**Background**

Pilots, crew and business travellers work out of a cabin case that stands beside a seat or desk. Cases that open flat need floor space that they don't have. We want a hard rolling suitcase that is packed from above while it stands on its wheels. It will sell at a middle price: cost matters, but so do a solid feel and a long life. We plan 30,000 a year.

**Goals**

- Hold at least 24 litres and 15 kg.
- Weigh at most 5 kg empty.
- Open from the top with the pull handle stowed. The lid stays open without a hand, and the open, empty case doesn't tip over on ordinary floors.
- Roll upright in any direction, and also tilted behind the user.
- Have a pull handle that suits shorter and taller adults.
- Lock by a code that the user can change, with at least 1,000 settings.
- Need no more than 20 N of finger force on any release.

**Constraints**

- Stowed, with wheels and handles, it must enter a 550 x 450 x 260 mm baggage gauge. The user may turn the wheels to suit.
- Wheels, locks and handles must bear the packed case with a factor of 1.5. It may be lifted by the carrying handle or by the stowed pull handle.
- Fully packed and tilted, it must cross 4 mm door sills at walking pace throughout its life.
- Rain splashes must stay out.
- Security staff must be able to open it with their standard inspection key.

The maker is a luggage firm with moulding, thermoforming, sewing, press, machining and assembly shops. It buys from foundries, forges, extruders, laminators, spring makers, turning shops, platers and dealers in standard parts.

# The design

**What 15 kg becomes at each piece**

With an empty mass of a little over 4 kg, the packed case weighs about 190 N, and 285 N with the factor of 1.5. A handle with two legs puts 142 N into each. Tilted, the case rests on two wheel units, again 142 N each. The gauge's 260 mm is the tightest size, since latches, shell and pull handle lie one behind another in it.

**A mouth on top pushes the pull handle outside**

Tubes inside the case would have to pass through the opening lid. I put them behind it, in a channel 192 mm wide and 48 mm deep. That costs about 3 litres (203 x 48 x 323 mm with the walls). A body of 450 x 230 mm, from 57 to 385 mm above the floor, still encloses about 27 litres.

The seam lies at 278 mm. Equal halves would make the lid about 164 mm deep instead of 107, and its extra weight, swung back behind the hinge, would tip an empty case sooner.

**Shells that are deep for their width**

The tub is 221 mm deep and 230 mm wide. Sheet formed that deep thins at the corners, which take the knocks. Injection moulding keeps 2.5 mm there too, and 30,000 a year can carry the tools. The material is PC-ABS. Shallow vertical flutes stiffen the walls, and the inside follows them, so the wall stays even. Side slides form the flutes outside.

The latches need recesses, and a plain core can't draw past a recess's floor. The shells therefore have windows there, closed by cemented panels. The latches' fasteners clamp these panels to the frame, so the cement doesn't carry the load.

**A seam that carries the case**

A zip would be lighter, but it gives latches nothing stiff to pull on. Each shell gets a riveted hoop of extruded 6063 aluminium, bent soft, then aged, drilled and anodised. The upper hoop's 2.3 mm tongue enters a groove in the lower one, lines up the shells and squeezes a 6 mm sponge strip by 2.3/6 = 38%. The hoops close at the rear with a 1.5 mm gap and a slotted splice plate, so each can be drawn tight round its shell.

Round the rear channel, a lifted case can open the seam by 2 to 2.5 mm, which is all of the sponge's squeeze. A TPU lip, glued inside the lower hoop, therefore stands 7 mm up behind the lid's edge and slides on it. With the seam open, 7 - 2.5 = 4.5 mm still cover the gap. Outside there is no room for it, since the opening lid clears the stowed grip by only about 1 mm.

Two friction hinges slow the lid, and webbing stays stop it at 92 degrees.

**Two latches, each a small code lock**

One central latch would leave the ends of a 450 mm front free to gape, so two stand 119 mm either side of the middle. Lifted by the lid, each carries about 285/4 = 71 N. That load goes from a steel keeper into a die-cast zinc lever and its 2.5 mm pin.

A sprung bolt holds the lever shut. The release slide has a tooth for each of three ten-place dials, and only aligned notches let it pass: 1,000 codes. The bolt spring reaches 1.6 N/mm x 5.8 mm = 9 N at full travel. Bolt and slide are plastic, so a knock has little mass to throw. A bought key cylinder draws the bolt for inspection.

**A handle that must duck under the lid**

The open lid swings over the stowed grip, so the grip's top lies at 323 mm, 62 mm below the lid's. That leaves short tubes. Three moving stages could travel 165 + 177 + 172 = 514 mm, but only with every overlap down to 50 mm. I use four moving stages in a fixed tube, from 16 x 10 to 32 x 26 mm, all with 1 mm walls. Three notches in the top joint set the grip at 791, 832 or 872 mm. At the highest, the overlaps, plugs included, are 50, 89, 67 and 112 mm from the top. The longest is at the foot, where a sideways push on the grip bends most. Another 20 mm of overlap in the second joint and in the lowest would stop the grip at 832 mm, and taller adults want 850 mm or more.

Zinc lock pins with 4 mm noses hold each stage both ways. At 142 N a nose bears on the tube wall with 142/(4 x 0.8) = 44 MPa. The button pushes two rods down 20 degree ramps. Of 5 mm, 0.3 is slack, and the rest draws the pins in 4.7 x tan 20° = 1.7 mm, where 1 mm frees them. Each sinking stage then trips the one below.

Stowed, two steel catches hook into the grip, so it can lift the case. The same button frees them.

**Wheels that turn under the floor**

Fixed wheels can't roll sideways, so there are four spinners with twin 52 mm wheels. They pass 5 mm below the tub's floor and swivel freely. Wheels of 60 mm would need the floor 8 mm higher and cost 0.7 litres.

The axle trails the stem by 14 mm. A sideways 142 N at the floor bends the 8 mm stem with 142 x 65.6 mm = 9.3 Nm, or 185 MPa, so the stem is hardened steel. Its housing is glass-filled nylon, with webs round the neck and 3 mm ribs out to the screws and the skirt. Door sills set its thickness: with a 22.7 mm neck and a ribbed roof 8.5 mm deep, I estimate 71 MPa at each sill, against a fatigue strength near 70. The neck is therefore 25.2 mm, with 1.53 times the section modulus, and the roof 10.7 mm, with plate and ribs 1.25 times as deep. That makes 71/1.53 = 46 MPa and 71/1.25² = 45 MPa. Tyres are TPU, moulded over polypropylene hubs.

**Lifting by the lid**

The carry handle's bar is an 18 mm aluminium tube with a 1 mm wall. Lifted at its middle, it sees 285 x 132/4 = 9.4 Nm, or 44 MPa. Its pivot blocks are screwed on from inside the lid through 3 mm aluminium strips, 145 mm long, which spread the pull towards the front and rear walls.

**Bought parts and order of assembly**

Rivets, screws, washers, nuts, retaining clips, 696 bearings, coiled pins and key cylinders are standard.

1. Build spinners, latches and handle legs as units. The legs grow from the inner tube outward.
2. Cement in the pocket panels, fit the carry handle to the lid, and rivet hoops, hinge leaves and keepers to the open shells.
3. Fit spinners and pull handle to the tub.
4. Lay in gasket, rear lip, stays and linings, and join the hinges. With the lid open, rivet the stays to it, screw on the latches and glue down the linings' hems.

**Check against the brief**

- Gauge: met. The case is at most 480 x 403 x 250 mm with its wheels turned lengthwise. Turned outward front and rear, they make it 272 mm deep, so the user must turn them.
- Mass: met, 4.28 kg of the 5 allowed, as the sum of the pieces.
- Volume: met, about 27 litres within the shells. Within the linings, (438 x 218 - 216 x 51) x 314 mm, less about 1.2 litres for wells and pockets, leave some 25, against 24.
- Opening from the top, handle stowed: met, 92 degrees. The stays hold the lid there. It clears the grip by only about 1 mm, so the tolerances there must be summed before release.
- Not tipping: to be tested. I estimate that the open, empty case stands on a 12 degree slope, but only on 4 degrees with its rear spinners turned inward. If that tips it, shorter stays must stop the lid sooner.
- Rolling upright and tilted: met. All four wheel units swivel a full turn, and at a tilt of 45 degrees the lower bracket clears the floor by about 10 mm.
- Handle for shorter and taller adults: met for taller ones, 872 mm against 850. That 791 mm suits shorter ones isn't shown, and must be checked against their hand heights.
- Code and inspection key: met, 1,000 settings on each latch, changed with a pen.
- Finger force: met, about 10 N from the springs on button and release, which leaves as much again for friction.
- Factor of 1.5: to be tested. Tubes and bar at 44 MPa and stems at 185 stay far below yield, about 170 and 600. Latch levers, carry arms, the ABS upper bracket and the tub's floor under 15 kg still need sums. The catches press on the ABS grip with 142/(2.5 x 1.9) = 30 MPa, which leaves little reserve: if the grip dents, it needs a steel plate under each hook. Lifted with 15 kg, the seam at the rear channel may open 2 to 2.5 mm until the case is set down.
- Sills: to be tested. I estimate 46 MPa in the spinner housings at each sill, against a fatigue strength near 70, a factor of 1.5 at full load. Moist nylon is weaker than dry: the 70 must be confirmed for it and for a life's count of sills, or neck and roof must grow. The first mouldings go on a rolling rig.
- Splashes: to be tested on the whole case, and at the rear channel with the loaded case hanging. The seam there then opens by about the sponge's whole squeeze of 2.3 mm, and the lip alone keeps the water out. Its ends, by the channel's mouth, are the likeliest place for a leak. If one shows, the lip must run on round the mouth.
- Price: not costed. Pieces, tools and labour have to be priced before release.

design.py (build123d, millimetres) builds the pieces and their assembly, and ends with product, the parts list, where each made piece names the folder of its shop programs. Its other words: bodies: what moves as one, the first standing still; joins: how the copies of a body hold; joints: a tree, each at 0 in the pose drawn; stops: copies that meet at the end of a range; followers: pushed along until they touch; rolls: how it runs on the floor; springs: their two ends; order: each copy with the way it comes from, and how far; show: about six seconds of the product at work; along: threaded on before the wire is fixed; slings: cloth or cord fast to two bodies; carries: the load of its use; yearly: how many are made in a year; spec: the ratings, loads, sizes and flows of such a product. Part 1 of 3:

FILE: design.py
import math
from functools import cache

from build123d import *


# Shells and hoops are built upward from the seam; the tub's side is then turned over.
WIDTH, DEPTH, CORNER = 450, 230, 24
FLOOR, SEAM, TOP = 57, 278, 385
TUB_HIGH, TUB_EDGE, LID_HIGH, LID_EDGE = SEAM - FLOOR, 18, TOP - SEAM, 21
WALL, POCKET_WALL, DRAFT, PIN_DRAFT, ZINC_DRAFT = 2.5, 2.4, 1, 0.6, 1.7
RIVET_HOLE, M2_HOLE, M3_HOLE, M4_HOLE, CLINCH_HOLE, PILOT = 4.2, 2.4, 3.4, 4.5, 4.2, 3.1  # PILOT: for 3.9 tapping screws
SHELL_HOLE = 5.5  # lets a rivet float 0.85 each way, for the scatter of shell and hoop
FLUTE_WIDE, FLUTE_DEEP, FLUTE_START = 18, 1.4, 32
FRONT_FLUTES, SIDE_FLUTES, TOP_FLUTES = (18, 21.5, (0.8, 0.7)), (9, 20.4, (0.8, 0.7)), (9, 21, (1.4, 1.2))  # count, pitch, flank
NOTCH_X, NOTCH_Y, NOTCH_LEAN = 96, 67, 6  # the channel for the pull handle, below its bezel
BEZEL_X, BEZEL_Y, BEZEL_HIGH, BEAD = 88, 80, 12, 2
LATCH_X, POCKET_HALF, POCKET_DEEP, TUB_POCKET, LID_POCKET = 119, 31.5, 7, 58, 50
WELL_X, WELL_Y, WELL_ROOF, WELL_SLOPE = 133, 40, 186, 22
GUARD_X, GUARD_Y, GUARD_HIGH, GUARD_TOP, GUARD_GAP = 162, 80, 25, (200, 95), 0.8
GUARD_SHEET, GUARD_SEAT = 1.5, 0.8  # bonded into a seat
CLOTH, LINING_RIM, LINING_ROOM, HEM = 0.5, 15.8, 7, 4.7

# Frame
RIM, ROW, BAND, BAND_WALL = 14.5, 20.5, 26.5, 1.4  # shell edge, rivet row and hoop edge, from the seam
BEND, JOG_IN, JOG_OUT = 16, 22.5, 31.5  # the hoops sweep gently into the latch pockets
GROOVE, GASKET, TONGUE, GASKET_BUTT = (-1.6, 0.4), 6, 2.3, 0.02  # the tongue squeezes the sponge 25 to 38 %
LIP, LIP_HIGH, LIP_END = (2.6, 4.1), (-6.5, 7), 99  # its faces, inward from the rim's line; its height about the seam; its ends' y
BUTT, SPLICE_SLOT = 1.5, 1.4  # the room between a hoop's ends lets it be drawn tight round its shell; the sealant that fills it is left out
RIVET_GRIPS = {"Short rivet": 4.9, "Rivet": 5.3, "Long rivet": 6.1}  # semi-tubular, rolled onto washers or plates; drawn solid
FRONT_RIVETS, SIDE_RIVETS = (25, 73, 174), 55
SPLICE_RIVETS, BRACKET_SCREWS, HINGE_X, HINGE_RIVETS = (8, 22), (42, 74), 160, 13
PLATE, HINGE_LONG, KNUCKLE, CURL = 1.2, 45, 1.5, 290
STAY_WIDE, STAY_TAB, STAY_FALL, STAY_FOLDS = 15, 8, 75.2, ((10, 60), (10, -60), (3, -180), (3, 180))  # folds: radius, angle
LATCH_HOLES = 7.5

# Carry handle
CARRY_X, CARRY_Z, CARRY_REACH, BAR, ARM = 66, 9, 33, 18, 20
BLOCK_X, BLOCK_Y, BLOCK_HIGH = 22, 8.5, 15
BLOCK_SCREWS, CARRY_PIN, BACKING, BLOCK_PAD = ((-15.5, -4.3), (15.5, 4.3)), (3, 40), 3, 4

# Spinners
STEM_X, STEM_Y, TRAIL, NECK, FORK_TOP = 200, 96, 14, 22, 64
WHEEL, WHEEL_WIDE, WHEEL_GAP, HUB, HUB_WIDE = 52, 12.5, 24, 41, 11
STEM, STEM_FOOT, STEM_CLIP, AXLE, BEARING_AT, AXLE_HALF, SHAFT_END = 8, 51, 88, 6, 14, 19.15, 1.8
HOUSING_SCREWS = ((4, -21), (-21, 4), (-21, -21))
HOUSING_ROOF, HOUSING_HOLLOW, HOUSING_RIB, HOUSING_NECK, NECK_RIB_AT, NECK_BLEND = 10.7, 6.3, 3, 25.2, -11, 3  # sized for door sills
NECK_SLOTS, NECK_SLOT_AT, NECK_SLOT, CLIP_SEAT, CLIP_WAY = 6, 7.9, (5, 2.2), 12.4, 9.5

# Pull handle. Stage 0 is the thinnest tube; the fourth stands behind the lid and the fixed tube behind the tub
TUBE_X, TUBE_Y, TUBE_WALL = 67, 105, 1
STAGES = ("Top", "Second", "Third", "Fourth", "Fixed")
TUBES = [(16 + 4 * k, 10 + 4 * k, 2.5 + k) for k in range(5)]  # wide, deep, corner
STROKES, LUGS = (72, 126, 160, 110, 0), (13, 26)  # the guides' lugs below each mouth
MIDDLE, TALL, OVERRUN = 41, 81, 1  # the top stage's two upper notches; each stage's stop lies this far past its last notch
BOTTOM, MOUTHS, BRACKET_TOP, TUBE_SEAT = 43, (282, 282, 282, 282, 265.5), 268, 36  # stowed heights
PLUG, FOOT, PIN_Z, CROSS_PIN, CROSS_AT = 12, 2.5, 7.5, 2, ((11.3, 12.2), (15, 7), (15, 7), (15, 7))
NOSE, NOSE_LONG, PIN_BODY, HEEL, PIN_TRAVEL, ROD, ROD_X, RAMP, PRESS = 4, 3, 7.6, 10.1, 2, 2.5, 4.3, 20, 5
GRIP_LONG, GRIP_DEEP, GRIP_LEG, GRIP_BAR, GRIP_SEAM, GRIP_HIGH = 162, 22, 28, 18, 25, 40
GRIP_SCREW, BUTTON = (TUBE_X + 1.2, 8), (42, 14)  # a thumb follows the button down into its window
RIB_TOP, BEAM_HALF, BEAM_TOP = GRIP_HIGH - 6, 5.25, GRIP_HIGH - 2.1
WING = RIB_TOP + PRESS + 0.1  # the underside of the button, where it overhangs the ribs of the grip
SOCKET, HEAD_SEAT, NUT_SEAT, CAP_SCREWS, FINGERS = 17, 7.4, 6.5, 36, 44  # FINGERS: half the room for a hand
CATCH_SHEET, CATCH_PIVOT, CATCH_PIN, CATCH_SPRING, LEDGE, HOOK = 2.5, (40, -13), (3, 20), (30, 0, -12.5), 44.5, 1.9
SKID_SCREWS, SKID_RIVETS = ((-60, -54), (0, -54), (60, -54)), ((-42, 40), (42, 40))

# Latch: x across, y up from the seam, z out from the hoop
LEVER_X, LEVER_Y, LEVER_BACK, LEVER_FACE = 20, 36, 2.3, 16.5
LATCH_PIN, PIVOT_Y, PIVOT_Z = 2.5, -30, 5.9
STOP_PIN, STOP_Y, STOP_Z = 2, -10, 6.1  # passes between the detent spring and the bolt
DIAL_X, DIAL_Z, DIAL_YS, DIAL, DIAL_WIDE = 1, 10.5, (-19.5, -5.5, 8.5), 13, 5
BARREL, KEY_AT, THUMB_AT, WINDOW_X = 7, (-5, -29), (-6.3, 25), -5
SWING, THROW, RESET = 16, 3, 2  # travels of lever, slide and reset tab
RESET_Y, SLEEVE_ENDS, SPINDLE_Y, SPINDLE_LONG = -24, (-1.5, 12.5), -28, 57
CEILING, COVER_TOP, DETENT_Z, BAR_X, BOLT_Z, SPINDLE = 14.3, 3.5, (4.5, 4.8), (-11.3, -6.3), (7.3, 10), 2.5
COVER_SCREWS, POP_AT, BOLT_SPRING_AT = ((13, 2), (-14.2, 10)), (-14.2, -4.6), (-14, 14, 8.6)
BASE_HALF, BASE_YS, BASE_TOE, BASE_SHEET, BASE_KNEE, SLOT_WIDE = 17.8, (-30.5, -0.7), 16, 1, 1.8, STOP_PIN + 0.5
CHEEK = [(-30.5, BASE_KNEE), (-30.5, 2.6), (-33.3, 4, 1), (-33.3, 8.5, 2), (-16, 14, 2), (-6.5, 14, 2), (-6.5, BASE_KNEE)]
KEEPER_HALF, KEEPER_YS, KEEPER_SHEET, KEEPER_KNEE, KEEPER_BEND, KEEPER_LEG = 15, (14, 31.9), 1.5, 2.5, 100, 11
KEEPER_WINDOW = ((BAR_X[0] - 1, BAR_X[1] + 1.5), (3.9, 8), 0.5)
BOLT_TIP, UNDER_KEEPER = 33.1, 30.2

# Coil springs: wire, outer, active coils, free length, fitted length
SPRINGS = {"Pin spring": (0.35, 4, 3.5, 7.6, 5.6), "Button spring": (0.6, 7, 8, 25, 18),
           "Bolt spring": (0.5, 4, 8, 12.8, 10), "Lever spring": (0.7, 5.2, 10, 21.5, 13.3)}

FEET = [BOTTOM + PLUG * max(3 - k, 0) for k in range(5)]  # each stage's foot, stowed
LIFTS = [sum(STROKES[k:]) for k in range(5)]
GRIP_STOWED = MOUTHS[0] + 1
ROD_AT, ROD_TIP = ROD_X + TUBE_WALL - TUBES[0][0] / 2, PIN_Z + 1
ROD_LONG = GRIP_STOWED + GRIP_HIGH - 4 - FEET[0] - ROD_TIP
ADD, CUT, KEEP = Mode.ADD, Mode.SUBTRACT, Mode.INTERSECT
SIDES = (-1, 1)


# Features

def span(v):
    return v if isinstance(v, tuple) else (-v, v)


def rect(xs, ys, r=0):
    """A rectangle between two x and two y; a single number is half a size about zero."""
    (x0, x1), (y0, y1) = span(xs), span(ys)
    with BuildSketch() as s, Locations(((x0 + x1) / 2, (y0 + y1) / 2)):
        RectangleRounded(x1 - x0, y1 - y0, r) if r else Rectangle(x1 - x0, y1 - y0)
    return s.sketch


def outline(*corners):
    """A face through corners (x, y) or (x, y, radius)."""
    with BuildSketch() as s:
        with BuildLine():
            Polyline([c[:2] for c in corners], close=True)
        make_face()
        for x, y, r in (c for c in corners if len(c) > 2):
            fillet(s.vertices().sort_by_distance((x, y))[0], r)
    return s.sketch


def pad(sketch, z0, z1, mode=ADD, taper=DRAFT, on=Plane.XY):
    """Extrudes a sketch from z0 to z1, narrowing by its draft."""
    way = Plane((0, 0), z_dir=(0, 0, z1 - z0))
    solids = [Solid.extrude(face, (0, 0, z1 - z0)) for face in sketch.faces()]
    if taper:
        solids = [s.draft(s.faces().sort_by(Axis.Z)[1:-1], way, taper) for s in solids]
    add([on.location * Pos(0, 0, z0) * s for s in solids], mode=mode)


def block(xs, ys, z0, z1, mode=ADD, r=0, **how):
    pad(rect(xs, ys, r), z0, z1, mode, **how)


def peg(d, z0, z1, mode=ADD, at=((0, 0),), taper=DRAFT, on=Plane.XY):
    """Round bosses or holes from z0 to z1, narrowing by their draft."""
    high, way = abs(z1 - z0), (0, 0, z1 - z0)
    tip = d / 2 - high * math.tan(math.radians(taper))
    bases = [Plane((x, y, z0), z_dir=way) for x, y in at]
    add([on.location * (Solid.make_cone(d / 2, tip, high, b) if taper else Solid.make_cylinder(tip, high, b)) for b in bases], mode=mode)


def hole(d, z0, z1, **where):
    peg(d, z0, z1, CUT, taper=0, **where)


def bore(d, z0, z1, **where):
    """A hole left by a core pin, d across at z0."""
    peg(d, z0, z1, CUT, taper=PIN_DRAFT, **where)


def turned(*corners):
    """A solid of revolution about z through corners (radius, z)."""
    with BuildPart() as p:
        revolve(Plane.XZ * outline(*corners), Axis.Z)
    return p.part


def ring(inner, outer, high):
    return turned((inner / 2, 0), (outer / 2, 0), (outer / 2, high), (inner / 2, high))


def other_hand(piece):
    return piece.mirror(Plane.YZ)


# Shells

def on_rim(x, y, turn):
    """A place on the hoop's rivet row, z outward; turn is 0 at the front and 180 at the rear."""
    return Pos(x, y, ROW) * Rot(0, 0, turn) * Rot(90, 0, 0) * Pos(0, 0, BAND_WALL)


FRONT = Plane.XZ.offset(DEPTH / 2)
INSET = CORNER * (1 - math.cos(math.radians(45)))
PLAIN_SPOTS = ([on_rim(s * x, -DEPTH / 2, 0) for s in SIDES for x in FRONT_RIVETS]
               + [on_rim(s * WIDTH / 2, t * SIDE_RIVETS, s * 90) for s in SIDES for t in SIDES])
CORNER_SPOTS = [on_rim(s * (WIDTH / 2 - INSET), t * (DEPTH / 2 - INSET), s * (90 + t * 45)) for s in SIDES for t in SIDES]
STAY_SPOTS = [on_rim(s * WIDTH / 2, 0, s * 90) for s in SIDES]
HINGE_SPOTS = [on_rim(s * HINGE_X + t * HINGE_RIVETS, DEPTH / 2, 180) for s in SIDES for t in SIDES]
SPLICE_SPOTS = [on_rim(s * x, NOTCH_Y, 180) for s in SIDES for x in SPLICE_RIVETS]
NOTCH_SPOTS = [on_rim(s * x, NOTCH_Y, 180) for s in SIDES for x in BRACKET_SCREWS]
LATCH_SPOTS = [on_rim(s * LATCH_X + t * LATCH_HOLES, POCKET_DEEP - DEPTH / 2, 0) for s in SIDES for t in SIDES]
RIM_SPOTS = PLAIN_SPOTS + CORNER_SPOTS + STAY_SPOTS + HINGE_SPOTS + SPLICE_SPOTS + NOTCH_SPOTS
WELL_SCREWS = [(s * (STEM_X + x), t * (STEM_Y + y)) for s in SIDES for t in SIDES for x, y in HOUSING_SCREWS]
FLOOR_SCREWS = [(x, TUBE_Y + y) for x, y in SKID_SCREWS]
SKID_WALL = NOTCH_Y - (SEAM - RIM - BOTTOM) * math.tan(math.radians(DRAFT))  # the channel's leaning wall, at the foot of the tubes
SKID_SPOTS = [Pos(x, SKID_WALL + 3.35, SEAM - BOTTOM - z) * Rot(-90, 0, 0) for x, z in SKID_RIVETS]
CARRY_SCREWS = [(s * CARRY_X + x, y) for s in SIDES for x, y in BLOCK_SCREWS]


def wall(turn):
    """The leaning outer face of a shell: y up from the seam, z outward."""
    return Rot(0, 0, turn) * Pos(0, -(WIDTH if turn % 180 else DEPTH) / 2, RIM) * Rot(90 - DRAFT, 0, 0) * Pos(0, -RIM)


def drill_rim(spots, d=RIVET_HOLE):
    add([spot * Pos(0, 0, -6) * Solid.make_cylinder(d / 2, 7) for spot in spots], mode=CUT)


@cache
def envelope(high, edge, inset=0):
    with BuildPart() as p:
        block(WIDTH / 2 - inset, DEPTH / 2 - inset, RIM, high - inset, r=CORNER - inset)
        fillet(p.edges().group_by(Axis.Z)[-1], edge - inset)
    return p.part


@cache
def notched(inset=0):
    """All that lies in front of the rear channel for the pull handle."""
    half = [(NOTCH_X, NOTCH_Y, BEND), (NOTCH_X + NOTCH_LEAN + 0.1, DEPTH / 2 + 0.3, BEND + 4), (300, DEPTH / 2 + 0.3), (300, -200)]
    with BuildSketch() as plan:
        add(outline(*half, *[(-c[0], *c[1:]) for c in half[::-1]]))
        if inset:
            offset(amount=-inset)
    with BuildPart() as p:
        pad(plan.sketch, RIM, TUB_HIGH + 10)
    return p.part


@cache
def well(wider=0, deeper=0):
    """The room that a spinner takes out of the tub's corner."""
    grow = wider / math.cos(math.radians(WELL_SLOPE))
    with BuildPart() as p:
        block((WELL_X - grow, 300), (WELL_Y - grow, 200), TUB_HIGH + 9, WELL_ROOF - deeper, r=38 + grow, taper=WELL_SLOPE)
        fillet(p.edges().group_by(Axis.Z)[0], 12 + wider)
    return p.part


def four_corners(shape):
    return [Rot(0, 0, turn) * hand for hand in (shape, other_hand(shape)) for turn in (0, 180)]


@cache
def pocket(long, grow=0):
    """The room for a latch, sunk into the front wall."""
    with BuildPart() as p:
        wide = 2 + grow * math.sqrt(2)
        block(POCKET_HALF + wide, (-20, long + wide), 2, -POCKET_DEEP - grow, r=12 + wide, taper=45)
        fillet(p.edges().group_by(Axis.Z)[0], 4 + grow)
    return FRONT * p.part


def flutes(count, pitch, flank, y0, y1, lands=()):
    """Cutters for a field of flutes along y, with sloping ends; lands (xs, ys, radius) stay smooth."""
    half = FLUTE_WIDE / 2
    with BuildSketch() as flute:
        with BuildLine():
            bed = ThreePointArc((flank[0] - half, -flank[1]), (0, -FLUTE_DEEP), (half - flank[0], -flank[1]))
            Polyline(bed @ 1, (half, 0.05), (-half, 0.05), bed @ 0)
        make_face()
    with BuildPart() as p:
        with BuildSketch(Plane.XZ), GridLocations(pitch, 0, count, 1):
            add(flute.sketch)
        extrude(amount=WIDTH, both=True)
        block(WIDTH, (y0, y1), 0.1, -2, KEEP, taper=60)
        for xs, ys, r in lands:
            block(xs, ys, -2, 0.5, CUT, r, taper=60)
    return p.part


def wall_flutes(end, long, front=(), side=(), inset=0):
    """Cutters for the flutes on a shell's four walls."""
    latches = [((x - 45, x + 45), (-40, long + 13), 27) for x in (-LATCH_X, LATCH_X)]
    fields = {0: (FRONT_FLUTES, [*latches, *front]), 180: (FRONT_FLUTES, [(132, 300, 0), *front]), 90: (SIDE_FLUTES, side), -90: (SIDE_FLUTES, side)}
    return [wall(turn) * Pos(0, 0, -inset) * flutes(*field, FLUTE_START, end, lands) for turn, (field, lands) in fields.items()]


def top_flutes(lands=(), inset=0):
    border = ((NOTCH_Y - 14, 200), NOTCH_X + 23, 28)
    return Pos(0, 0, LID_HIGH - inset) * Rot(0, 0, 90) * flutes(*TOP_FLUTES, 30 - WIDTH / 2, WIDTH / 2 - 30, [border, *lands])


def sink_pockets(p, long):
    add([Pos(s * LATCH_X, 0) * pocket(long) for s in SIDES], mode=CUT)
    face = p.faces().filter_by(Plane(wall(0))).sort_by(SortBy.AREA)[-1]
    fillet([e for e in face.edges() if RIM + 1 < e.center().Z < long + 1 and abs(e.center().X) < LATCH_X + 40], 4)
    half = POCKET_HALF - 2
    for x in (-LATCH_X, LATCH_X):  # a window, eased where the hoop sweeps in
        block((x - half, x + half), (0, long - 2.7), 0, -5, CUT, r=10, taper=0, on=FRONT)
        pad(Pos(x, -DEPTH / 2) * outline((-42, -1), (42, -1), (31.2, 2), (31, 4), (-31, 4), (-31.2, 2)), 0, BAND + 0.2, CUT, taper=0)


@cache
def tub_body(inset=0):
    with BuildPart() as p:
        add(envelope(TUB_HIGH, TUB_EDGE, inset))
        add(notched(inset), mode=KEEP)
        add(four_corners(well(inset, inset)), mode=CUT)
    return p.part


@cache
def lid_body(inset=0):
    with BuildPart() as bead:  # raised border round the notch
        add(envelope(LID_HIGH, LID_EDGE, inset - BEAD))
        add(notched(8 - inset), mode=CUT)
        block(NOTCH_X + 17 - inset, (0, DEPTH), LID_HIGH - BEZEL_HIGH + inset, LID_HIGH + 5, KEEP)
    with BuildPart() as p:
        add(envelope(LID_HIGH, LID_EDGE, inset))
        add(bead.part)
        add(notched(inset), mode=KEEP)
    return p.part


def inside(body, high, long):
    """The room in a shell. The wall follows the flutes, whose backs run on to its floor, so that the core draws."""
    with BuildPart() as p:
        add(body(WALL))
        add(wall_flutes(high, long, inset=WALL), mode=CUT)
    return p.part


def make_tub(drilled=True):
    def above_wells(start):
        return [(xs, (WELL_ROOF - 15, 300), 28) for xs in ((start, 300), (-300, -start))]
    with BuildPart() as p:
        add(tub_body())
        sink_pockets(p, TUB_POCKET)
        add(wall_flutes(TUB_HIGH - 22, TUB_POCKET, above_wells(WELL_X - 5), above_wells(WELL_Y - 7)), mode=CUT)
        add(inside(tub_body, TUB_HIGH, TUB_POCKET), mode=CUT)
        hole(RIVET_HOLE, WELL_ROOF - 4, WELL_ROOF + 1, at=WELL_SCREWS)
        hole(RIVET_HOLE, TUB_HIGH - 4, TUB_HIGH + 1, at=FLOOR_SCREWS)
        if drilled:
            drill_rim(RIM_SPOTS, SHELL_HOLE)
            drill_rim(SKID_SPOTS, M4_HOLE)
    return p.part


def make_lid(drilled=True):
    with BuildPart() as room:
        add(inside(lid_body, LID_HIGH, LID_POCKET))
        add(top_flutes(inset=WALL), mode=CUT)
        for x in (-CARRY_X, CARRY_X):  # a flat for each backing strip
            block((x - 25, x + 25), 13, LID_HIGH - 2, LID_HIGH - BLOCK_PAD, CUT, r=4, taper=30)
    with BuildPart() as p:
        add(lid_body())
        sink_pockets(p, LID_POCKET)
        add(wall_flutes(LID_HIGH - 31, LID_POCKET), mode=CUT)
        add(top_flutes([(14, (x - 27, x + 27), 0) for x in (-CARRY_X, CARRY_X)]), mode=CUT)
        add(four_corners(make_guard(GUARD_GAP)), mode=CUT)
        add(room.part, mode=CUT)
        if drilled:
            hole(M4_HOLE, LID_HIGH - 5, LID_HIGH + 1, at=CARRY_SCREWS)
            drill_rim(RIM_SPOTS, SHELL_HOLE)
    return p.part


def make_pocket(long):
    # The floor of a latch pocket is moulded apart, since a core without lifters can't draw past it
    # Its flange is cemented flat behind the window, and the latch's fasteners clamp it to the hoop, which takes their load
    with BuildPart() as p:
        block(POCKET_HALF + 8, (-10, long + 8), -2, -5.2, r=20, on=FRONT)
        add(pocket(long, POCKET_WALL))
        add(envelope(TUB_HIGH, TUB_EDGE, WALL), mode=KEEP)
        split(bisect_by=Plane.XY.offset(RIM))
        add(pocket(long), mode=CUT)
        hole(M4_HOLE if long == TUB_POCKET else SHELL_HOLE, 0, -12, at=[(s * LATCH_HOLES, ROW) for s in SIDES], on=FRONT)
    return p.part.translate((0, DEPTH / 2, 0), transform=True)


def make_bezel():
    """A hollow trim in the lid's notch. Behind the carry handle it is cut back, 26 clear of the grip, for the fingers."""
    low, rear = LID_HIGH - BEZEL_HIGH, DEPTH / 2 - 8
    half = [(FINGERS, NOTCH_Y + 0.8, 8), (FINGERS + 8, BEZEL_Y, 6), (BEZEL_X, BEZEL_Y, 6), (BEZEL_X, DEPTH)]
    with BuildPart() as core:
        pad(outline((FINGERS + 2.5, NOTCH_Y + 0.7, 1), (NOTCH_X - 0.5, NOTCH_Y + 0.7, 15), (NOTCH_X + 4.2, rear - 2.2, 1), (BEZEL_X + 2, rear - 2.2, 1),
                    (BEZEL_X + 2, BEZEL_Y - 2, 8), (FINGERS + 9, BEZEL_Y - 2, 4)), low, LID_HIGH + 1)
        add(envelope(LID_HIGH, LID_EDGE), mode=KEEP)
    with BuildPart() as p:
        add(envelope(LID_HIGH, LID_EDGE, -BEAD))
        block(NOTCH_X + 12, (0, rear), LID_HIGH + 5, low, KEEP)
        add(notched(-0.1), mode=CUT)
        pad(outline(*half, *[(-c[0], *c[1:]) for c in half[::-1]]), low, LID_HIGH + 5, CUT)
        add([core.part, other_hand(core.part)], mode=CUT)
    return p.part

def pouch(tub, inset):
    high, edge = (TUB_HIGH + FLUTE_DEEP, TUB_EDGE) if tub else (LID_HIGH - LINING_ROOM, LID_EDGE)
    hem, slant = WALL + HEM + inset, inset * math.sqrt(2)
    with BuildPart() as p:
        add(envelope(high, edge, WALL + FLUTE_DEEP + inset))
        for z, mode, taper in ((high + 5, KEEP, -45), (RIM, ADD, 0)):
            block(WIDTH / 2 - hem, DEPTH / 2 - hem, BAND + slant - inset, z, mode, CORNER - hem, taper=taper)
        add(notched(hem), mode=KEEP)
        for x in (-LATCH_X, LATCH_X):
            half = POCKET_HALF + 14 + slant
            block((x - half, x + half), (-50, (TUB_POCKET if tub else LID_POCKET) + 14 + slant), 0, -13 - inset, CUT, taper=45, on=Plane(wall(0)))
        if tub:
            add(four_corners(well(WALL + 1 + inset, WALL + LINING_ROOM + inset)), mode=CUT)
            block(FLOOR_SCREWS[-1][0] + 12 + slant, (FLOOR_SCREWS[-1][1] - 12 - slant, DEPTH), TUB_HIGH, TUB_HIGH - WALL - 3.5 - inset, CUT, taper=45)
    return p.part

def make_lining(tub):
    # Cloth glued to the walls and to the tub's floor; its hem covers the rivet row
    # It is sewn from panels, with a zip that reaches the screws: seams and zip are left out
    with BuildPart() as p:
        add(pouch(tub, 0))
        add(pouch(tub, CLOTH), mode=CUT)
        split(bisect_by=Plane.XY.offset(LINING_RIM))
    return p.part


def make_guard(gap=0):
    """Wraps a corner of the lid; with a gap, the seat that it lies in."""
    with BuildPart() as p:
        add(envelope(LID_HIGH, LID_EDGE, GUARD_SEAT - GUARD_SHEET))
        add(envelope(LID_HIGH, LID_EDGE, GUARD_SEAT), mode=CUT)
        block((GUARD_X - gap, WIDTH), (GUARD_Y - gap, DEPTH), LID_HIGH + 5, LID_HIGH - GUARD_HIGH - gap, KEEP, taper=gap and DRAFT)
        block(GUARD_TOP[0] - gap, GUARD_TOP[1] - gap, 0, LID_HIGH + 5, CUT, r=6, taper=0)
    return p.part


# Frame

@cache
def rim_path(gap=BUTT):
    """The line of the shells' rims, from the butt joint at the rear and back to it."""
    jog = [(JOG_OUT, 0), (JOG_IN, POCKET_DEEP), (-JOG_IN, POCKET_DEEP), (-JOG_OUT, 0)]
    half = [(NOTCH_X, NOTCH_Y, BEND), (NOTCH_X + NOTCH_LEAN, DEPTH / 2, BEND), (WIDTH / 2, DEPTH / 2, CORNER),
            (WIDTH / 2, -DEPTH / 2, CORNER), *[(LATCH_X + x, y - DEPTH / 2, BEND) for x, y in jog]]
    corners = half + [(-x, y, r) for x, y, r in half[::-1]]
    with BuildLine() as path:
        FilletPolyline((gap / 2, NOTCH_Y), *[c[:2] for c in corners], (-gap / 2, NOTCH_Y), radius=[c[2] for c in corners])
    return path.wire()


def hoop_section(tongue):
    """x outward from the shell's face, y from the seam: rivet band, crease and rounded rail."""
    face = [(1.4, 0, 0.7), (1.4, 8, 12), (-1.3, 12.4), (-1.3, RIM - 1.1), (BAND_WALL, RIM - 1.1, 0.5), (BAND_WALL, BAND, 0.8),
            (0, BAND), (0, RIM), (-2.6, RIM), (-2.6, 12), (0.1, 7.6)]
    groove = [(0.1, GASKET + 1.1), (-2.6, GASKET + 1.1), (-2.6, 0), (GROOVE[0], 0), *[(x, GASKET) for x in GROOVE], (GROOVE[1], 0)]
    rib = [(0.1, 1.3), (-2.6, 1.3), (-2.6, 0), (-1, 0), (-1, -TONGUE, 0.4), (0, -TONGUE, 0.4), (0, 0)]
    return outline(*face, *(rib if tongue else groove))


def make_hoop(tongue):
    with BuildPart() as p:
        sweep(Pos(BUTT / 2, NOTCH_Y) * (Plane.YZ * hoop_section(tongue)), rim_path())
        drill_rim(RIM_SPOTS)
        drill_rim(LATCH_SPOTS, RIVET_HOLE if tongue else M3_HOLE)
    return p.part


def make_gasket():  # a self-adhesive strip of soft EPDM sponge, its ends butted; some 60 N on the lid's edge shut it
    with BuildPart() as p:
        sweep(Pos(GASKET_BUTT / 2, NOTCH_Y) * (Plane.YZ * rect(GROOVE, (0, GASKET))), rim_path(GASKET_BUTT))
    return p.part


def make_rear_lip():
    # Glued inside the lower hoop round the channel, it slides on the upper hoop where a lifted lid opens the seam
    # Drawn as the shut lid holds it: free, it leans 0.5 further out, more than the tongue's play of 0.4
    half = [(NOTCH_X, NOTCH_Y, BEND), (NOTCH_X + NOTCH_LEAN, DEPTH / 2), (300, DEPTH / 2), (300, -200)]

    def plan(inset):
        with BuildSketch() as s:
            add(outline(*half, *[(-c[0], *c[1:]) for c in half[::-1]]))
            offset(amount=-inset)
        return s.sketch
    with BuildPart() as p:
        pad(plan(LIP[0]), *LIP_HIGH, taper=0)
        pad(plan(LIP[1]), -8, 8, CUT, taper=0)
        block(NOTCH_X + 12, (NOTCH_Y - 10, LIP_END), -8, 8, KEEP, taper=0)
        chamfer(p.edges().group_by(Axis.Z)[-1], 0.5)
    return p.part


def make_splice():
    with BuildPart() as p:
        block(SPLICE_RIVETS[1] + 8, 6.5, 0, PLATE, r=2, taper=0)
        with BuildSketch(), Locations([(s * x, 0) for s in SIDES for x in SPLICE_RIVETS]):
            SlotCenterToCenter(SPLICE_SLOT, RIVET_HOLE)
        extrude(amount=PLATE, mode=CUT)
    return p.part


KNUCKLES = [(x + 0.15, x + HINGE_LONG / 4 - 0.15) for x in (-HINGE_LONG / 2, 0)]


def make_hinge_leaf():
    # Two curled knuckles; a second leaf, turned round, fills the gaps
    # They grip a coiled pin with 0.4 Nm a hinge, so that the lid doesn't drop onto its stays
    with BuildPart() as p:
        block(HINGE_LONG / 2 - 0.15, (KNUCKLE + PLATE + 0.4, BAND + 1), 0, PLATE, taper=0)
        fillet(p.edges().filter_by(Axis.Z).group_by(Axis.Y)[-1], 4)
        for xs in KNUCKLES:
            block(xs, (0, 4), 0, PLATE, taper=0)
            revolve(Plane.XZ * rect(xs, (0, PLATE)), Axis((0, 0, PLATE + KNUCKLE), (-1, 0, 0)), CURL)
        hole(RIVET_HOLE, 0, PLATE, at=[(s * HINGE_RIVETS, ROW) for s in SIDES])
    return p.part


@cache
def stay_path():
    # The webbing, cut and pierced hot, as it hangs over the lining's hem in the shut case: x inward from the wall, y up from the seam
    runs = (2 / math.sin(math.radians(STAY_FOLDS[0][1])), STAY_FALL)
    with BuildLine() as path:
        last = Line((0.5, ROW + STAY_TAB), (0.5, RIM - 1.5))
        for i, fold in enumerate(STAY_FOLDS):
            bend = JernArc(last @ 1, last % 1, *fold)
            run = runs[i] if i < 2 else abs((bend @ 1).Y + (RIM - 1.5, ROW + STAY_TAB)[i - 2])
            last = PolarLine(bend @ 1, run, direction=bend % 1)
    return path.wire()


def make_stay():
    with BuildPart() as p:
        sweep(Plane.XZ.offset(-ROW - STAY_TAB) * rect((0, 1), STAY_WIDE / 2), stay_path())
        hole(RIVET_HOLE, -1, 2, at=[(s * ROW, 0) for s in SIDES], on=Plane.YZ)
    return p.part


# Carry handle

def make_pivot_block(drilled=True):
    """Two chamfered ears; the pin goes in from the inner one."""
    with BuildPart() as p:
        block(BLOCK_X, BLOCK_Y, 0, BLOCK_HIGH)
        chamfer(p.edges().group_by(Axis.Z)[-1], 3.6)
        fillet([e for e in p.edges() if 1 < e.center().Z < 10], 1.5)
        block(ARM / 2 + 0.55, 12, BLOCK_HIGH, 2.5, CUT)
        peg(2.9, 0, 9, CUT, at=BLOCK_SCREWS, taper=2)
        with PolarLocations(0, 2):
            block((12.8, 19.6), (-6.2, 0.4), 0, 6, CUT, r=1, taper=2)
            block((13.2, 19.2), (-5.9, -2.5), 6, 11, CUT, r=1, taper=2)
        if drilled:
            hole(4, 0, 9, at=BLOCK_SCREWS)  # M4
            hole(3.3, 9, 11, at=BLOCK_SCREWS)
            hole(CARRY_PIN[0], -BLOCK_X, CARRY_PIN[1] - BLOCK_X, at=[(0, CARRY_Z)], on=Plane.YZ)
    return p.part


def make_carry_arm():
    """From the pivot at the origin to the spigot in the bar, cored from below."""
    def side(t):
        end, high = CARRY_REACH + BAR / 2 - t, BAR / 2 - t
        return outline((t - 5.5, t - 5.5, 5.2 - t), (12, t - 5.5, 20), (24, -high, 10), (end, -high, 8 - t),
                       (end, high, 8 - t), (26, high, 40), (t - 5.5, 4.6 - t, 5.2 - t))
    with BuildPart() as core:
        pad(side(2.5), -ARM, ARM, taper=0, on=Plane.YZ)
        block(ARM, 60, -12, 0, taper=0)
        block(ARM / 2 - 2.5, (4, CARRY_REACH + 6.5), -10, 10, KEEP, r=2)
    with BuildPart() as p:
        for s in SIDES:
            block(ARM / 2, 60, 0, s * 12)
        pad(side(0), -ARM, ARM, KEEP, taper=0, on=Plane.YZ)
        peg(BAR - 2.3, -9, -ARM / 2 - 12, at=[(CARRY_REACH, 0)], taper=0, on=Plane.YZ)
        peg(11, -ARM / 2 - 12, -ARM / 2, CUT, at=[(CARRY_REACH, 0)], on=Plane.YZ)
        add(core.part, mode=CUT)
        bore(3.8, -ARM / 2, ARM / 2, on=Plane.YZ)
    return p.part


def make_carry_bar():
    return ring(BAR - 2, BAR, 2 * CARRY_X - ARM)


def make_backing_strip():  # carries a block's pull out to the lid's front and rear walls
    with BuildPart() as p:
        block(BLOCK_X + 1, (-92, NOTCH_Y - 14), 0, BACKING, r=4, taper=0)
        hole(M4_HOLE, 0, BACKING, at=BLOCK_SCREWS)
    return p.part


# Spinners

TO_STEM = Pos(-STEM_X, -STEM_Y, -WELL_ROOF)
HOUSING_HIGH = SEAM - WELL_ROOF - FORK_TOP - 0.6


def make_housing():
    """A ribbed shell that lines the tub's corner: z runs down the stem from the roof of the well."""
    with BuildPart() as core:
        add(TO_STEM * envelope(TUB_HIGH, TUB_EDGE, 2.5))
        block((-70, 40), (-60, 40), -1, 16, KEEP, taper=0)
        add(TO_STEM * well(0, -HOUSING_HOLLOW), mode=CUT)
        peg(8.5, HOUSING_HOLLOW + 1, -1, CUT, at=HOUSING_SCREWS)
        for at in (NECK_RIB_AT, *HOUSING_SCREWS[0]):  # ribs tie the neck to the screws and the skirt, and leave room for the stem's clip
            rib, reach = (at - HOUSING_RIB / 2, at + HOUSING_RIB / 2), (-80, 40 if at < 0 else NECK_RIB_AT)
            block(rib, reach, 17, -1, CUT, taper=PIN_DRAFT)
            block(reach, rib, 17, -1, CUT, taper=PIN_DRAFT)
    with BuildSketch() as slots, PolarLocations(NECK_SLOT_AT, NECK_SLOTS):  # the webs between them carry the stem's side load
        SlotOverall(*NECK_SLOT, rotation=90)
    with BuildPart() as p:
        add(TO_STEM * envelope(TUB_HIGH, TUB_EDGE))
        add(TO_STEM * well(), mode=KEEP)
        add(TO_STEM * well(-3.8, -HOUSING_ROOF), mode=CUT)
        peg(HOUSING_NECK, 8, HOUSING_HIGH)
        fillet(p.edges().filter_by(GeomType.CIRCLE).sort_by_distance((0, 0, HOUSING_ROOF))[0], NECK_BLEND)
        peg(8.5, 8, 12, at=HOUSING_SCREWS)
        add(core.part, mode=CUT)
        pad(slots.sketch, HOUSING_HOLLOW, HOUSING_HIGH - 3.5, CUT, PIN_DRAFT)
        peg(CLIP_SEAT, HOUSING_HOLLOW, SEAM - WELL_ROOF - STEM_CLIP + 0.3)
        hole(16.6, HOUSING_HIGH - 1, HOUSING_HIGH)
        bore(STEM + 0.7, 4, HOUSING_HIGH)  # greased, like the thrust washer
        bore(PILOT, 0, 9.5, at=HOUSING_SCREWS)
    return p.part


def make_inner_plate():
    # Spreads a spinner's screws over the inside of the tub
    with BuildPart() as p:
        with BuildSketch():
            add(outline(*HOUSING_SCREWS))
            offset(amount=6)
        extrude(amount=2, taper=DRAFT)
        hole(RIVET_HOLE, 0, 2, at=HOUSING_SCREWS)
    return p.part


def make_fork():
    """z up the stem from the floor; the axle trails toward +x."""
    axle, half, floor = (TRAIL, WHEEL / 2), WHEEL_GAP / 2 - 2, STEM_FOOT - 3
    with BuildSketch() as pockets:  # behind the wheels
        add(outline((-8, floor, 1), (-8, 44.5, 1), (-1, 41, 2), (-1, 11, 14.9), (29, 11, 14.9), (29, 32, 14), (9.5, 53.5, 0.8), (9.5, floor, 2)))
        with Locations(axle):
            Circle(6, mode=CUT)
            for turn in (20, 110):
                Rectangle(50, 2, rotation=turn, mode=CUT)
    with BuildPart() as p:
        add(turned((0, 40), (NECK / 2, 40, 6), (NECK / 2, FORK_TOP), (0, FORK_TOP)))
        for s in SIDES:
            pad(outline((-4, FORK_TOP - 2), (-4, 8, 17.9), (32, 8, 17.9), (32, 33, 17), (5.5, FORK_TOP - 2)), 0, s * (half - 1.5), on=Plane.XZ)
            peg(34.6, 0, s * (WHEEL_GAP / 2 - 0.6), at=[axle], on=Plane.XZ)
            pad(pockets.sketch, s * 12, s * 1.5, CUT, on=Plane.XZ)
            peg(8.8, s * half, s * BEARING_AT, at=[axle], on=Plane.XZ)
            bore(AXLE + 0.35, s * BEARING_AT, 0, at=[axle], on=Plane.XZ)
        add(make_stem(), mode=CUT)
    return p.part


def make_shaft(d, head, high, z0, groove, root, wide):
    """A headed pin with its head under z0 and a clip groove near its tip."""
    r, tip = d / 2, groove + wide + SHAFT_END
    return turned((0, z0 - high), (head / 2, z0 - high), (head / 2, z0), (r, z0), (r, groove), (root / 2, groove),
                  (root / 2, groove + wide), (r, groove + wide), (r, tip - 0.4), (r - 0.4, tip), (0, tip))


STEM_SIZES = (STEM, 14, 10, STEM_FOOT + 10, STEM_CLIP, 7, 0.95)  # groove for a DIN 6799 clip 7
AXLE_SIZES = (AXLE - 0.02, 8.8, 2, -AXLE_HALF, AXLE_HALF, 5, 0.75)  # 696 bearings, DIN 6799 clip 5


def make_stem():
    return make_shaft(*STEM_SIZES)


def make_axle():
    return make_shaft(*AXLE_SIZES)


def make_hub():
    # A 696 bearing is pressed down to a shoulder, in a boss that ends below the axle's clip
    # The rim has a key for the tyre, and for the cap a bead with sloping flanks, which strips off the core
    r, seat = HUB / 2, 7.46
    with BuildPart() as p:
        add(turned((6.7, 0), (r - 0.1, 0), (r, 4.5), (r + 1.5, 4.5), (r + 1.5, 7.5), (r, 7.5), (r - 0.1, HUB_WIDE), (r - 1.7, HUB_WIDE),
                   (r - 2.25, 9.7), (r - 2.25, 9.4), (r - 1.7, 8.85), (r - 1.7, 8.2), (r - 2.1, 7), (r - 2.2, 2), (9.9, 2), (9.8, 6.8),
                   (seat + 0.3, 6.8), (seat + 0.03, 6.3), (seat, 4.8), (seat, 2), (6.6, 2)))
        with PolarLocations(0, 6):
            block((9, r - 1.5), 0.7, 2, 6)
    return p.part


def make_tyre():
    with BuildPart() as p:
        add(turned((HUB / 2 - 0.1, 0), (WHEEL / 2, 0, 3.2), (WHEEL / 2, WHEEL_WIDE, 3.2), (HUB / 2 - 0.1, WHEEL_WIDE)))
        add(make_hub(), mode=CUT)
    return p.part


def make_hub_cap():
    r = HUB / 2
    barb = [(r - 2.3, HUB_WIDE), (r - 2.3, 9.4), (r - 1.75, 8.85), (r - 1.75, 8.3), (r - 2.5, 7), (r - 3.3, 7), (r - 3.4, HUB_WIDE)]
    collar = [(7.55, HUB_WIDE), (7.5, 7.05), (6.6, 7.05), (6.55, HUB_WIDE)]  # keeps the bearing in its seat
    return turned((0, WHEEL_WIDE), (r - 0.3, WHEEL_WIDE, 0.6), (r - 0.3, HUB_WIDE), *barb, *collar, (0, HUB_WIDE))


# Pull handle: each stage stands on z = 0 with its lock pin toward -x

def tube_section(k, grow=0):
    wide, deep, corner = TUBES[k]
    return rect(wide / 2 + grow, deep / 2 + grow, corner + grow)


def bore_x(k):
    return TUBE_WALL - TUBES[k][0] / 2


def tube_ends(k):
    return FOOT * (k < 4), (MOUTHS[k] - 1 if k else GRIP_STOWED + SOCKET) - FEET[k]


def tube_holes(k):
    """(place on the outside, way in, diameter) of each hole through one wall."""
    wide, deep, _ = TUBES[k]
    notch = FEET[k - 1] + STROKES[k - 1] + PIN_Z - FEET[k]  # the notches lie where the stages nest
    notches = ([], [notch, notch + MIDDLE, notch + TALL], [notch], [notch], [notch])[k]
    holes = [((-wide / 2, 0, z), (1, 0, 0), d) for z, d in [(PIN_Z, NOSE + 0.3)] * (k < 4) + [(z, NOSE + 0.6) for z in notches]]
    for s in SIDES:
        if k:
            holes += [((s * wide / 2, 0, MOUTHS[k] - FEET[k] - z), (-s, 0, 0), 4.2) for z in LUGS]
        else:
            holes.append(((GRIP_SCREW[0] - TUBE_X, s * deep / 2, GRIP_STOWED + GRIP_SCREW[1] - FEET[0]), (0, -s, 0), 3.2))
        if k < 4:
            holes.append(((bore_x(k) + CROSS_AT[k][0], s * deep / 2, CROSS_AT[k][1]), (0, -s, 0), CROSS_PIN))
    return holes


def make_tube(k):
    with BuildPart() as p:
        pad(tube_section(k), *tube_ends(k), taper=0)
        pad(tube_section(k, -TUBE_WALL), *tube_ends(k), CUT, taper=0)
        add([Solid.make_cylinder(d / 2, 2.5, Plane(at, z_dir=way)) for at, way, d in tube_holes(k)], mode=CUT)
    return p.part


def guide_long(k):
    return MOUTHS[k] - FEET[k - 1] - STROKES[k - 1] - TALL * (k == 1) - OVERRUN - FOOT - 0.1


def make_guide(k):
    # Half a sleeve, hung by two lugs in the mouth of tube k; its lower end stops the plug of the tube inside
    wide, deep, corner = TUBES[k]
    with BuildPart() as p:
        pad(tube_section(k, -TUBE_WALL - 0.02), -guide_long(k), -1, taper=0)
        pad(tube_section(k), -1, 0, taper=0)
        pad(tube_section(k - 1, 0.1), -200, 1, CUT, taper=0)
        block((corner + 3 - wide / 2, wide), deep, -200, 1, CUT, taper=0)
        block(wide, NOSE / 2 + 0.3, -200, PIN_Z - FOOT + 2.5 - guide_long(k), CUT, taper=0)
        peg(4, bore_x(k) + 0.5, 0.05 - wide / 2, at=[(0, -z) for z in LUGS], on=Plane.YZ)
    return p.part


def make_plug(k, drilled=True):
    # The lock body in the foot of tube k; its finger trips the pin of the stage below
    x, deep, (cross_x, cross_z) = bore_x(k), TUBES[k][1], CROSS_AT[k]
    high = max(PLUG, cross_z + 2.3)
    with BuildPart() as p:
        block((x + 0.05, x + 13.95), 3.95, FOOT, high, r=1.5, taper=PIN_DRAFT)
        if k:
            block((x + 13.5, -x), 1, FOOT, high, taper=PIN_DRAFT)
            block((x + cross_x - 2.1, x + cross_x + 2.1), deep, FOOT, high, taper=PIN_DRAFT)  # backs the cross pin from wall to wall
            pad(tube_section(k, -TUBE_WALL - 0.04), FOOT, high, KEEP, taper=PIN_DRAFT)
        pad(tube_section(k + 1, -TUBE_WALL - 0.15), FOOT, 0)
        if k < 3:
            tip = ROD_TIP - PRESS - PLUG
            add(Pos(bore_x(k + 1) + ROD_X, 0) * turned((0, 0), (ROD / 2 + 0.08, 0), (ROD / 2, tip + 0.5), (ROD / 2 - 0.5, tip), (0, tip)))
        block(2.75, (PIN_Z - 4.75, PIN_Z + 2.55), x, x + PIN_BODY + SPRINGS["Pin spring"][-1], CUT, taper=PIN_DRAFT, on=Plane.YZ)
        hole(ROD + 0.5, PIN_Z, high, at=[(x + ROD_X, 0)])
        peg(ROD + 1.7, high, high - 0.8, CUT, at=[(x + ROD_X, 0)], taper=37)
        if drilled:
            hole(CROSS_PIN, -deep, deep, at=[(x + cross_x, cross_z)], on=Plane.XZ)
    return p.part


def make_lock_pin():
    # Shoulder at x = 0; a rod or finger pushed down its greased ramp draws the nose in
    # The heel under the spring keeps it from cocking: it trips under load up to a friction of 0.38
    run = math.tan(math.radians(RAMP))
    touch = ROD_X + ROD / 2 - (ROD_TIP + 0.2 - PIN_Z) * run  # the rod's chamfer rests 0.3 above it
    with BuildPart() as window:
        pad(outline((0.95, -6), (touch - 6 * run, -6), (touch + 3 * run, 3), (0.65, 3)), -2, 2, taper=0, on=Plane.XZ)
        block(10, 1.6, 3, -6, KEEP, taper=2)
    with BuildPart() as p:
        for z in (-4.5, 2.3):
            block((0, PIN_BODY), 2.5, 0, z, taper=1.5)
        block((PIN_BODY - 1, HEEL), 2.4, -2.3, -4.5, taper=1.5)
        tip = NOSE / 2
        add(Plane.YZ * turned((0, 0.5), (tip, 0.5), (tip, 0.2 - NOSE_LONG), (tip - 0.2, -NOSE_LONG), (0, -NOSE_LONG)))
        peg(2.8, PIN_BODY - 0.5, PIN_BODY + 1.5, taper=0, on=Plane.YZ)
        add(window.part, mode=CUT)
    return p.part


def make_push_rod():
    with BuildPart() as p:
        peg(ROD, 0, ROD_LONG, taper=0)
        chamfer(p.edges().filter_by(GeomType.CIRCLE), 0.5)
    return p.part

def screw_room(s):
    """The hole through a leg of the grip, with seats for the screw's head and its nut."""
    at = (s * GRIP_SCREW[0], GRIP_SCREW[1])
    with BuildSketch() as nut, Locations(at):
        RegularPolygon(2.92, 6, major_radius=False)
    with BuildPart() as p:
        peg(3.2, -12, 12, at=[at], taper=0, on=Plane.XZ)
        peg(6.6, 12, HEAD_SEAT, at=[at], on=Plane.XZ)
        pad(nut.sketch, -12, -NUT_SEAT, on=Plane.XZ)
    return p.part

def make_grip():
    """The lower half, with a socket for each top tube; z = 0 under its legs."""
    x, inner = GRIP_LONG / 2, GRIP_LONG / 2 - GRIP_LEG

    def arch(t):
        return outline((-inner - t - 0.3, -1), (inner + t + 0.3, -1), (inner + t - 0.3, GRIP_BAR + t, 6 + t), (0.3 - inner - t, GRIP_BAR + t, 6 + t))

    def trough(t):
        with BuildPart() as form:
            block(x - t, GRIP_DEEP / 2 - t, GRIP_SEAM, t, r=4 - t)
            pad(arch(t), -20, 20, CUT, taper=0, on=Plane.XZ)
        return form.part
    with BuildPart() as ribs:  # rise into the cap beside the button, and carry a lifted case
        with GridLocations(0, 13.2, 1, 2):
            block(inner, 0.9, GRIP_BAR - 3, RIB_TOP, taper=PIN_DRAFT)
        block(inner + 0.5, 6.2, GRIP_BAR - 3, GRIP_BAR + 2.2)  # a level floor for the stow catches
        pad(arch(1), -20, 20, CUT, taper=0, on=Plane.XZ)
    with BuildPart() as p:
        add(trough(0))
        fillet(p.edges().group_by(Axis.Z)[0], 1.5)
        chamfer(p.edges().group_by(Axis.Z)[-1], 0.5)
        add(trough(2.2), mode=CUT)
        add(ribs.part)
        for s in SIDES:
            pad(Pos(s * TUBE_X, 0) * tube_section(0, 1.8), 2, SOCKET + 2, taper=PIN_DRAFT)
            pad(Pos(s * GRIP_SCREW[0], 0) * rect(4.8, 9.5), 2, GRIP_SCREW[1] + 4.8)
            pad(Pos(s * TUBE_X, 0) * tube_section(0, 0.2), 0, SOCKET, CUT, taper=PIN_DRAFT)
            hole(ROD + 0.5, 0, GRIP_SEAM, at=[(s * (TUBE_X + ROD_AT), 0)])
            add(screw_room(s), mode=CUT)
            block(tuple(sorted((s * (LEDGE - 0.15), s * (inner - 0.6)))), 3.7, GRIP_BAR - 6, GRIP_SEAM - 4, CUT)  # a stow catch comes up here
        bosses = [(s * CAP_SCREWS, 0) for s in SIDES]
        peg(10, GRIP_BAR + 1, GRIP_SEAM - 1, at=bosses)
        peg(6.2, GRIP_BAR, GRIP_SEAM - 3, CUT, at=bosses)
        hole(3.2, GRIP_BAR, GRIP_SEAM, at=bosses)
        peg(5.4, GRIP_BAR + 1, GRIP_BAR + 5)
        hole(3, GRIP_BAR + 2.2, GRIP_SEAM)
    return p.part


def make_grip_cap():
    def hood(t):
        with BuildPart() as form:
            block(GRIP_LONG / 2 - t, GRIP_DEEP / 2 - t, GRIP_SEAM, GRIP_HIGH - t, r=4 - t)
            fillet(form.edges().group_by(Axis.Z)[-1], 3.5 - t)
            pad(rect(12 - t, (0, GRIP_HIGH + 0.2 - t), 8.5 - t), -GRIP_LONG, GRIP_LONG, KEEP, taper=0, on=Plane.YZ)
        return form.part
    bosses = [(s * CAP_SCREWS, 0) for s in SIDES]
    with BuildPart() as p:
        add(hood(0))
        add(hood(2), mode=CUT)
        peg(6.2, GRIP_HIGH - 1, GRIP_SEAM - 1, at=bosses, taper=PIN_DRAFT)
        bore(2.3, GRIP_SEAM - 1, GRIP_HIGH - 2.5, at=bosses)
        block(BUTTON[0] / 2 + 0.25, BUTTON[1] / 2 + 0.25, GRIP_HIGH - 4, GRIP_HIGH + 1, CUT, r=2.25, taper=0)
    return p.part


def make_button():
    # Under the button, a beam pushes both rods, and its cross ribs push the stow catches off their ledges
    low, top = GRIP_SEAM - 1 + PRESS, BEAM_TOP
    rods = [(s * (TUBE_X + ROD_AT), 0) for s in SIDES]
    with BuildPart() as p:
        block(TUBE_X + 1, BEAM_HALF, top, low, r=3)
        block(BUTTON[0] / 2, BUTTON[1] / 2, top, GRIP_HIGH + 0.4, r=2)
        fillet(p.edges().group_by(Axis.Z)[-1], 0.8)  # leads it back into its window
        with PolarLocations(0, 2):
            block(TUBE_X, (BEAM_HALF, GRIP_DEEP), top, WING, CUT, taper=0)
        block(TUBE_X - 0.5, 3.9, low, top - 1.5, CUT, r=1.5)
        block(BUTTON[0] / 2 - 1.5, 3.6, top - 2, GRIP_HIGH - 1.8, CUT, r=1)
        for x, _ in rods:
            block((x - 2.8, x + 2.8), 4.2, top - 1, low + 2, r=2)
        with Locations([(s * (LEDGE + 1.7), 0) for s in SIDES]):
            block(0.8, 4.2, top - 1, low)
        hole(ROD - 0.04, low, GRIP_HIGH - 4, at=rods)  # for the rods' knurled ends
        hole(6.7, low, GRIP_HIGH, at=[(s * CAP_SCREWS, 0) for s in SIDES])
        block(2.7, 0.7, GRIP_HIGH - 1, GRIP_HIGH - 5)
    return p.part


BRACKET_FRONT, BRACKET_LOW = NOTCH_Y + BAND_WALL - TUBE_Y, -22


def make_stow_catch():
    # Hooks over the floor of the stowed grip, and a lift draws it further in; in the upper bracket's x and z
    (x, z), toe, seat = CATCH_PIVOT, CATCH_SPRING[0] - 2.5, CATCH_SPRING[2]
    front, under, slope = LEDGE - 0.4, GRIP_STOWED - BRACKET_TOP + GRIP_BAR + 2.6, 8.5
    back, point = front + 4, front - HOOK
    side = outline((toe, seat, 0.5), (toe, z - 4, 1.2), (x + 5, z - 5, 4), (back, 18), (back, under + 0.7 + slope, 0.4),
                   (point + slope * math.tan(math.radians(30)), under + 0.7 + slope, 0.4), (point, under + 0.7), (point, under), (front, under),
                   (front, 22), (x, 0), (x, -4), (x - 4.5, z + 4), (x - 5.5, seat, 1.2))
    with BuildPart() as p:
        pad(side, 0, CATCH_SHEET, taper=0)
        hole(CATCH_PIN[0] + 0.2, 0, CATCH_SHEET, at=[CATCH_PIVOT])
    return p.part


def make_upper_bracket(drilled=True):
    # Holds the fixed tubes to the frame and carries the stow catches, z = 0 at its top; long sockets keep it from being prised off
    row, slot = SEAM - ROW - BRACKET_TOP, CATCH_SHEET / 2 + 0.15
    with BuildPart() as p:
        block(TUBE_X + 19, (BRACKET_FRONT - 0.5, 16.3), BRACKET_LOW, 0, r=9.5)
        block(99, (-60, BRACKET_FRONT), -30, 1, CUT, taper=0)
        block(TUBE_X + 16.5, (BRACKET_FRONT + 2.5, 13.8), BRACKET_LOW, -2.5, CUT, r=7)
        block(SPLICE_RIVETS[1] + 6, (-60, 0), BRACKET_LOW, row + 5, CUT)
        for x in BRACKET_SCREWS:
            block((x - 4, x + 4), (BRACKET_FRONT + 1, BRACKET_FRONT + 12), -1, row - 4)
            block((x - 0.9, x + 0.9), (BRACKET_FRONT + 11, -3), -1, row - 4, taper=PIN_DRAFT)
            bore(PILOT, -BRACKET_FRONT, -BRACKET_FRONT - 10.1, at=[(x, row)], on=Plane.XZ)
            block((x - 2, x + 2), (row + 4, -2.5), -BRACKET_FRONT, -BRACKET_FRONT - 9.6, CUT, on=Plane.XZ)
        block((CATCH_SPRING[0] - 4.5, TUBE_X - 17), 4.2, -1, BRACKET_LOW, taper=PIN_DRAFT)
        with Locations((TUBE_X, 0)):
            pad(tube_section(4, 2.5), -1, -TUBE_SEAT, taper=PIN_DRAFT)
            pad(tube_section(4, 0.4), -TUBE_SEAT, -2.5, CUT, taper=PIN_DRAFT)
            pad(tube_section(3, 0.4), -3, 1, CUT, taper=0)
        for x, z in ((CATCH_SPRING[0] - 6, CATCH_SPRING[2] + 2), (CATCH_SPRING[0] + 4.3, -2.5)):
            block((x, LEDGE + 4.1), slot + 0.2, BRACKET_LOW, z, CUT, taper=PIN_DRAFT)
        block((CATCH_PIVOT[0], LEDGE + 3.8), slot, -3, 1, CUT, taper=0)
        bore(4.7, BRACKET_LOW, -2.5, at=[CATCH_SPRING[:2]])
        if drilled:
            hole(CATCH_PIN[0], -17, 5, at=[CATCH_PIVOT], on=Plane.XZ)
        split(bisect_by=Plane.YZ)
        mirror(about=Plane.YZ)
    return p.part


def make_lower_bracket():
    # A skid with a long seat for each fixed tube, screwed under the tub and riveted to the channel's wall; z = 0 under the tubes
    top, toe, face = FLOOR - BOTTOM, SKID_SCREWS[0][1] - 9, SKID_WALL - TUBE_Y
    with BuildPart() as p:
        block(TUBE_X + 19, (toe, 16), top, -2.5, r=9.5)
        fillet(p.edges().group_by(Axis.Z)[0], 2.5)
        block(TUBE_X + 16.5, (toe + 2.5, 13.5), top, 0, CUT, r=7)
        for x, y in SKID_SCREWS:
            block((x - 0.8, x + 0.8), (toe + 2, face + 1 if x else 14), 0, top)
        peg(8.5, 0, top, at=SKID_SCREWS)
        bore(PILOT, top, 0, at=SKID_SCREWS)
        block(TUBE_X - 3, (face, face + 4), 0, SKID_RIVETS[0][1] + 8)
        hole(RIVET_HOLE, -face - 5, 1 - face, at=SKID_RIVETS, on=Plane.XZ)
        with Locations([(s * (TUBE_X - 7), 0) for s in SIDES]):
            block(1.3, (face + 2, -14), 0, TUBE_SEAT, taper=PIN_DRAFT)
        with Locations((-TUBE_X, 0), (TUBE_X, 0)):
            pad(tube_section(4, 2.5), 0, TUBE_SEAT, taper=PIN_DRAFT)
            pad(tube_section(4, 0.42), TUBE_SEAT, 0, CUT, taper=PIN_DRAFT)
        hole(4, -3, 1, at=[(x, 0) for x in (-TUBE_X, -25, 25, TUBE_X)])  # drains
    return p.part
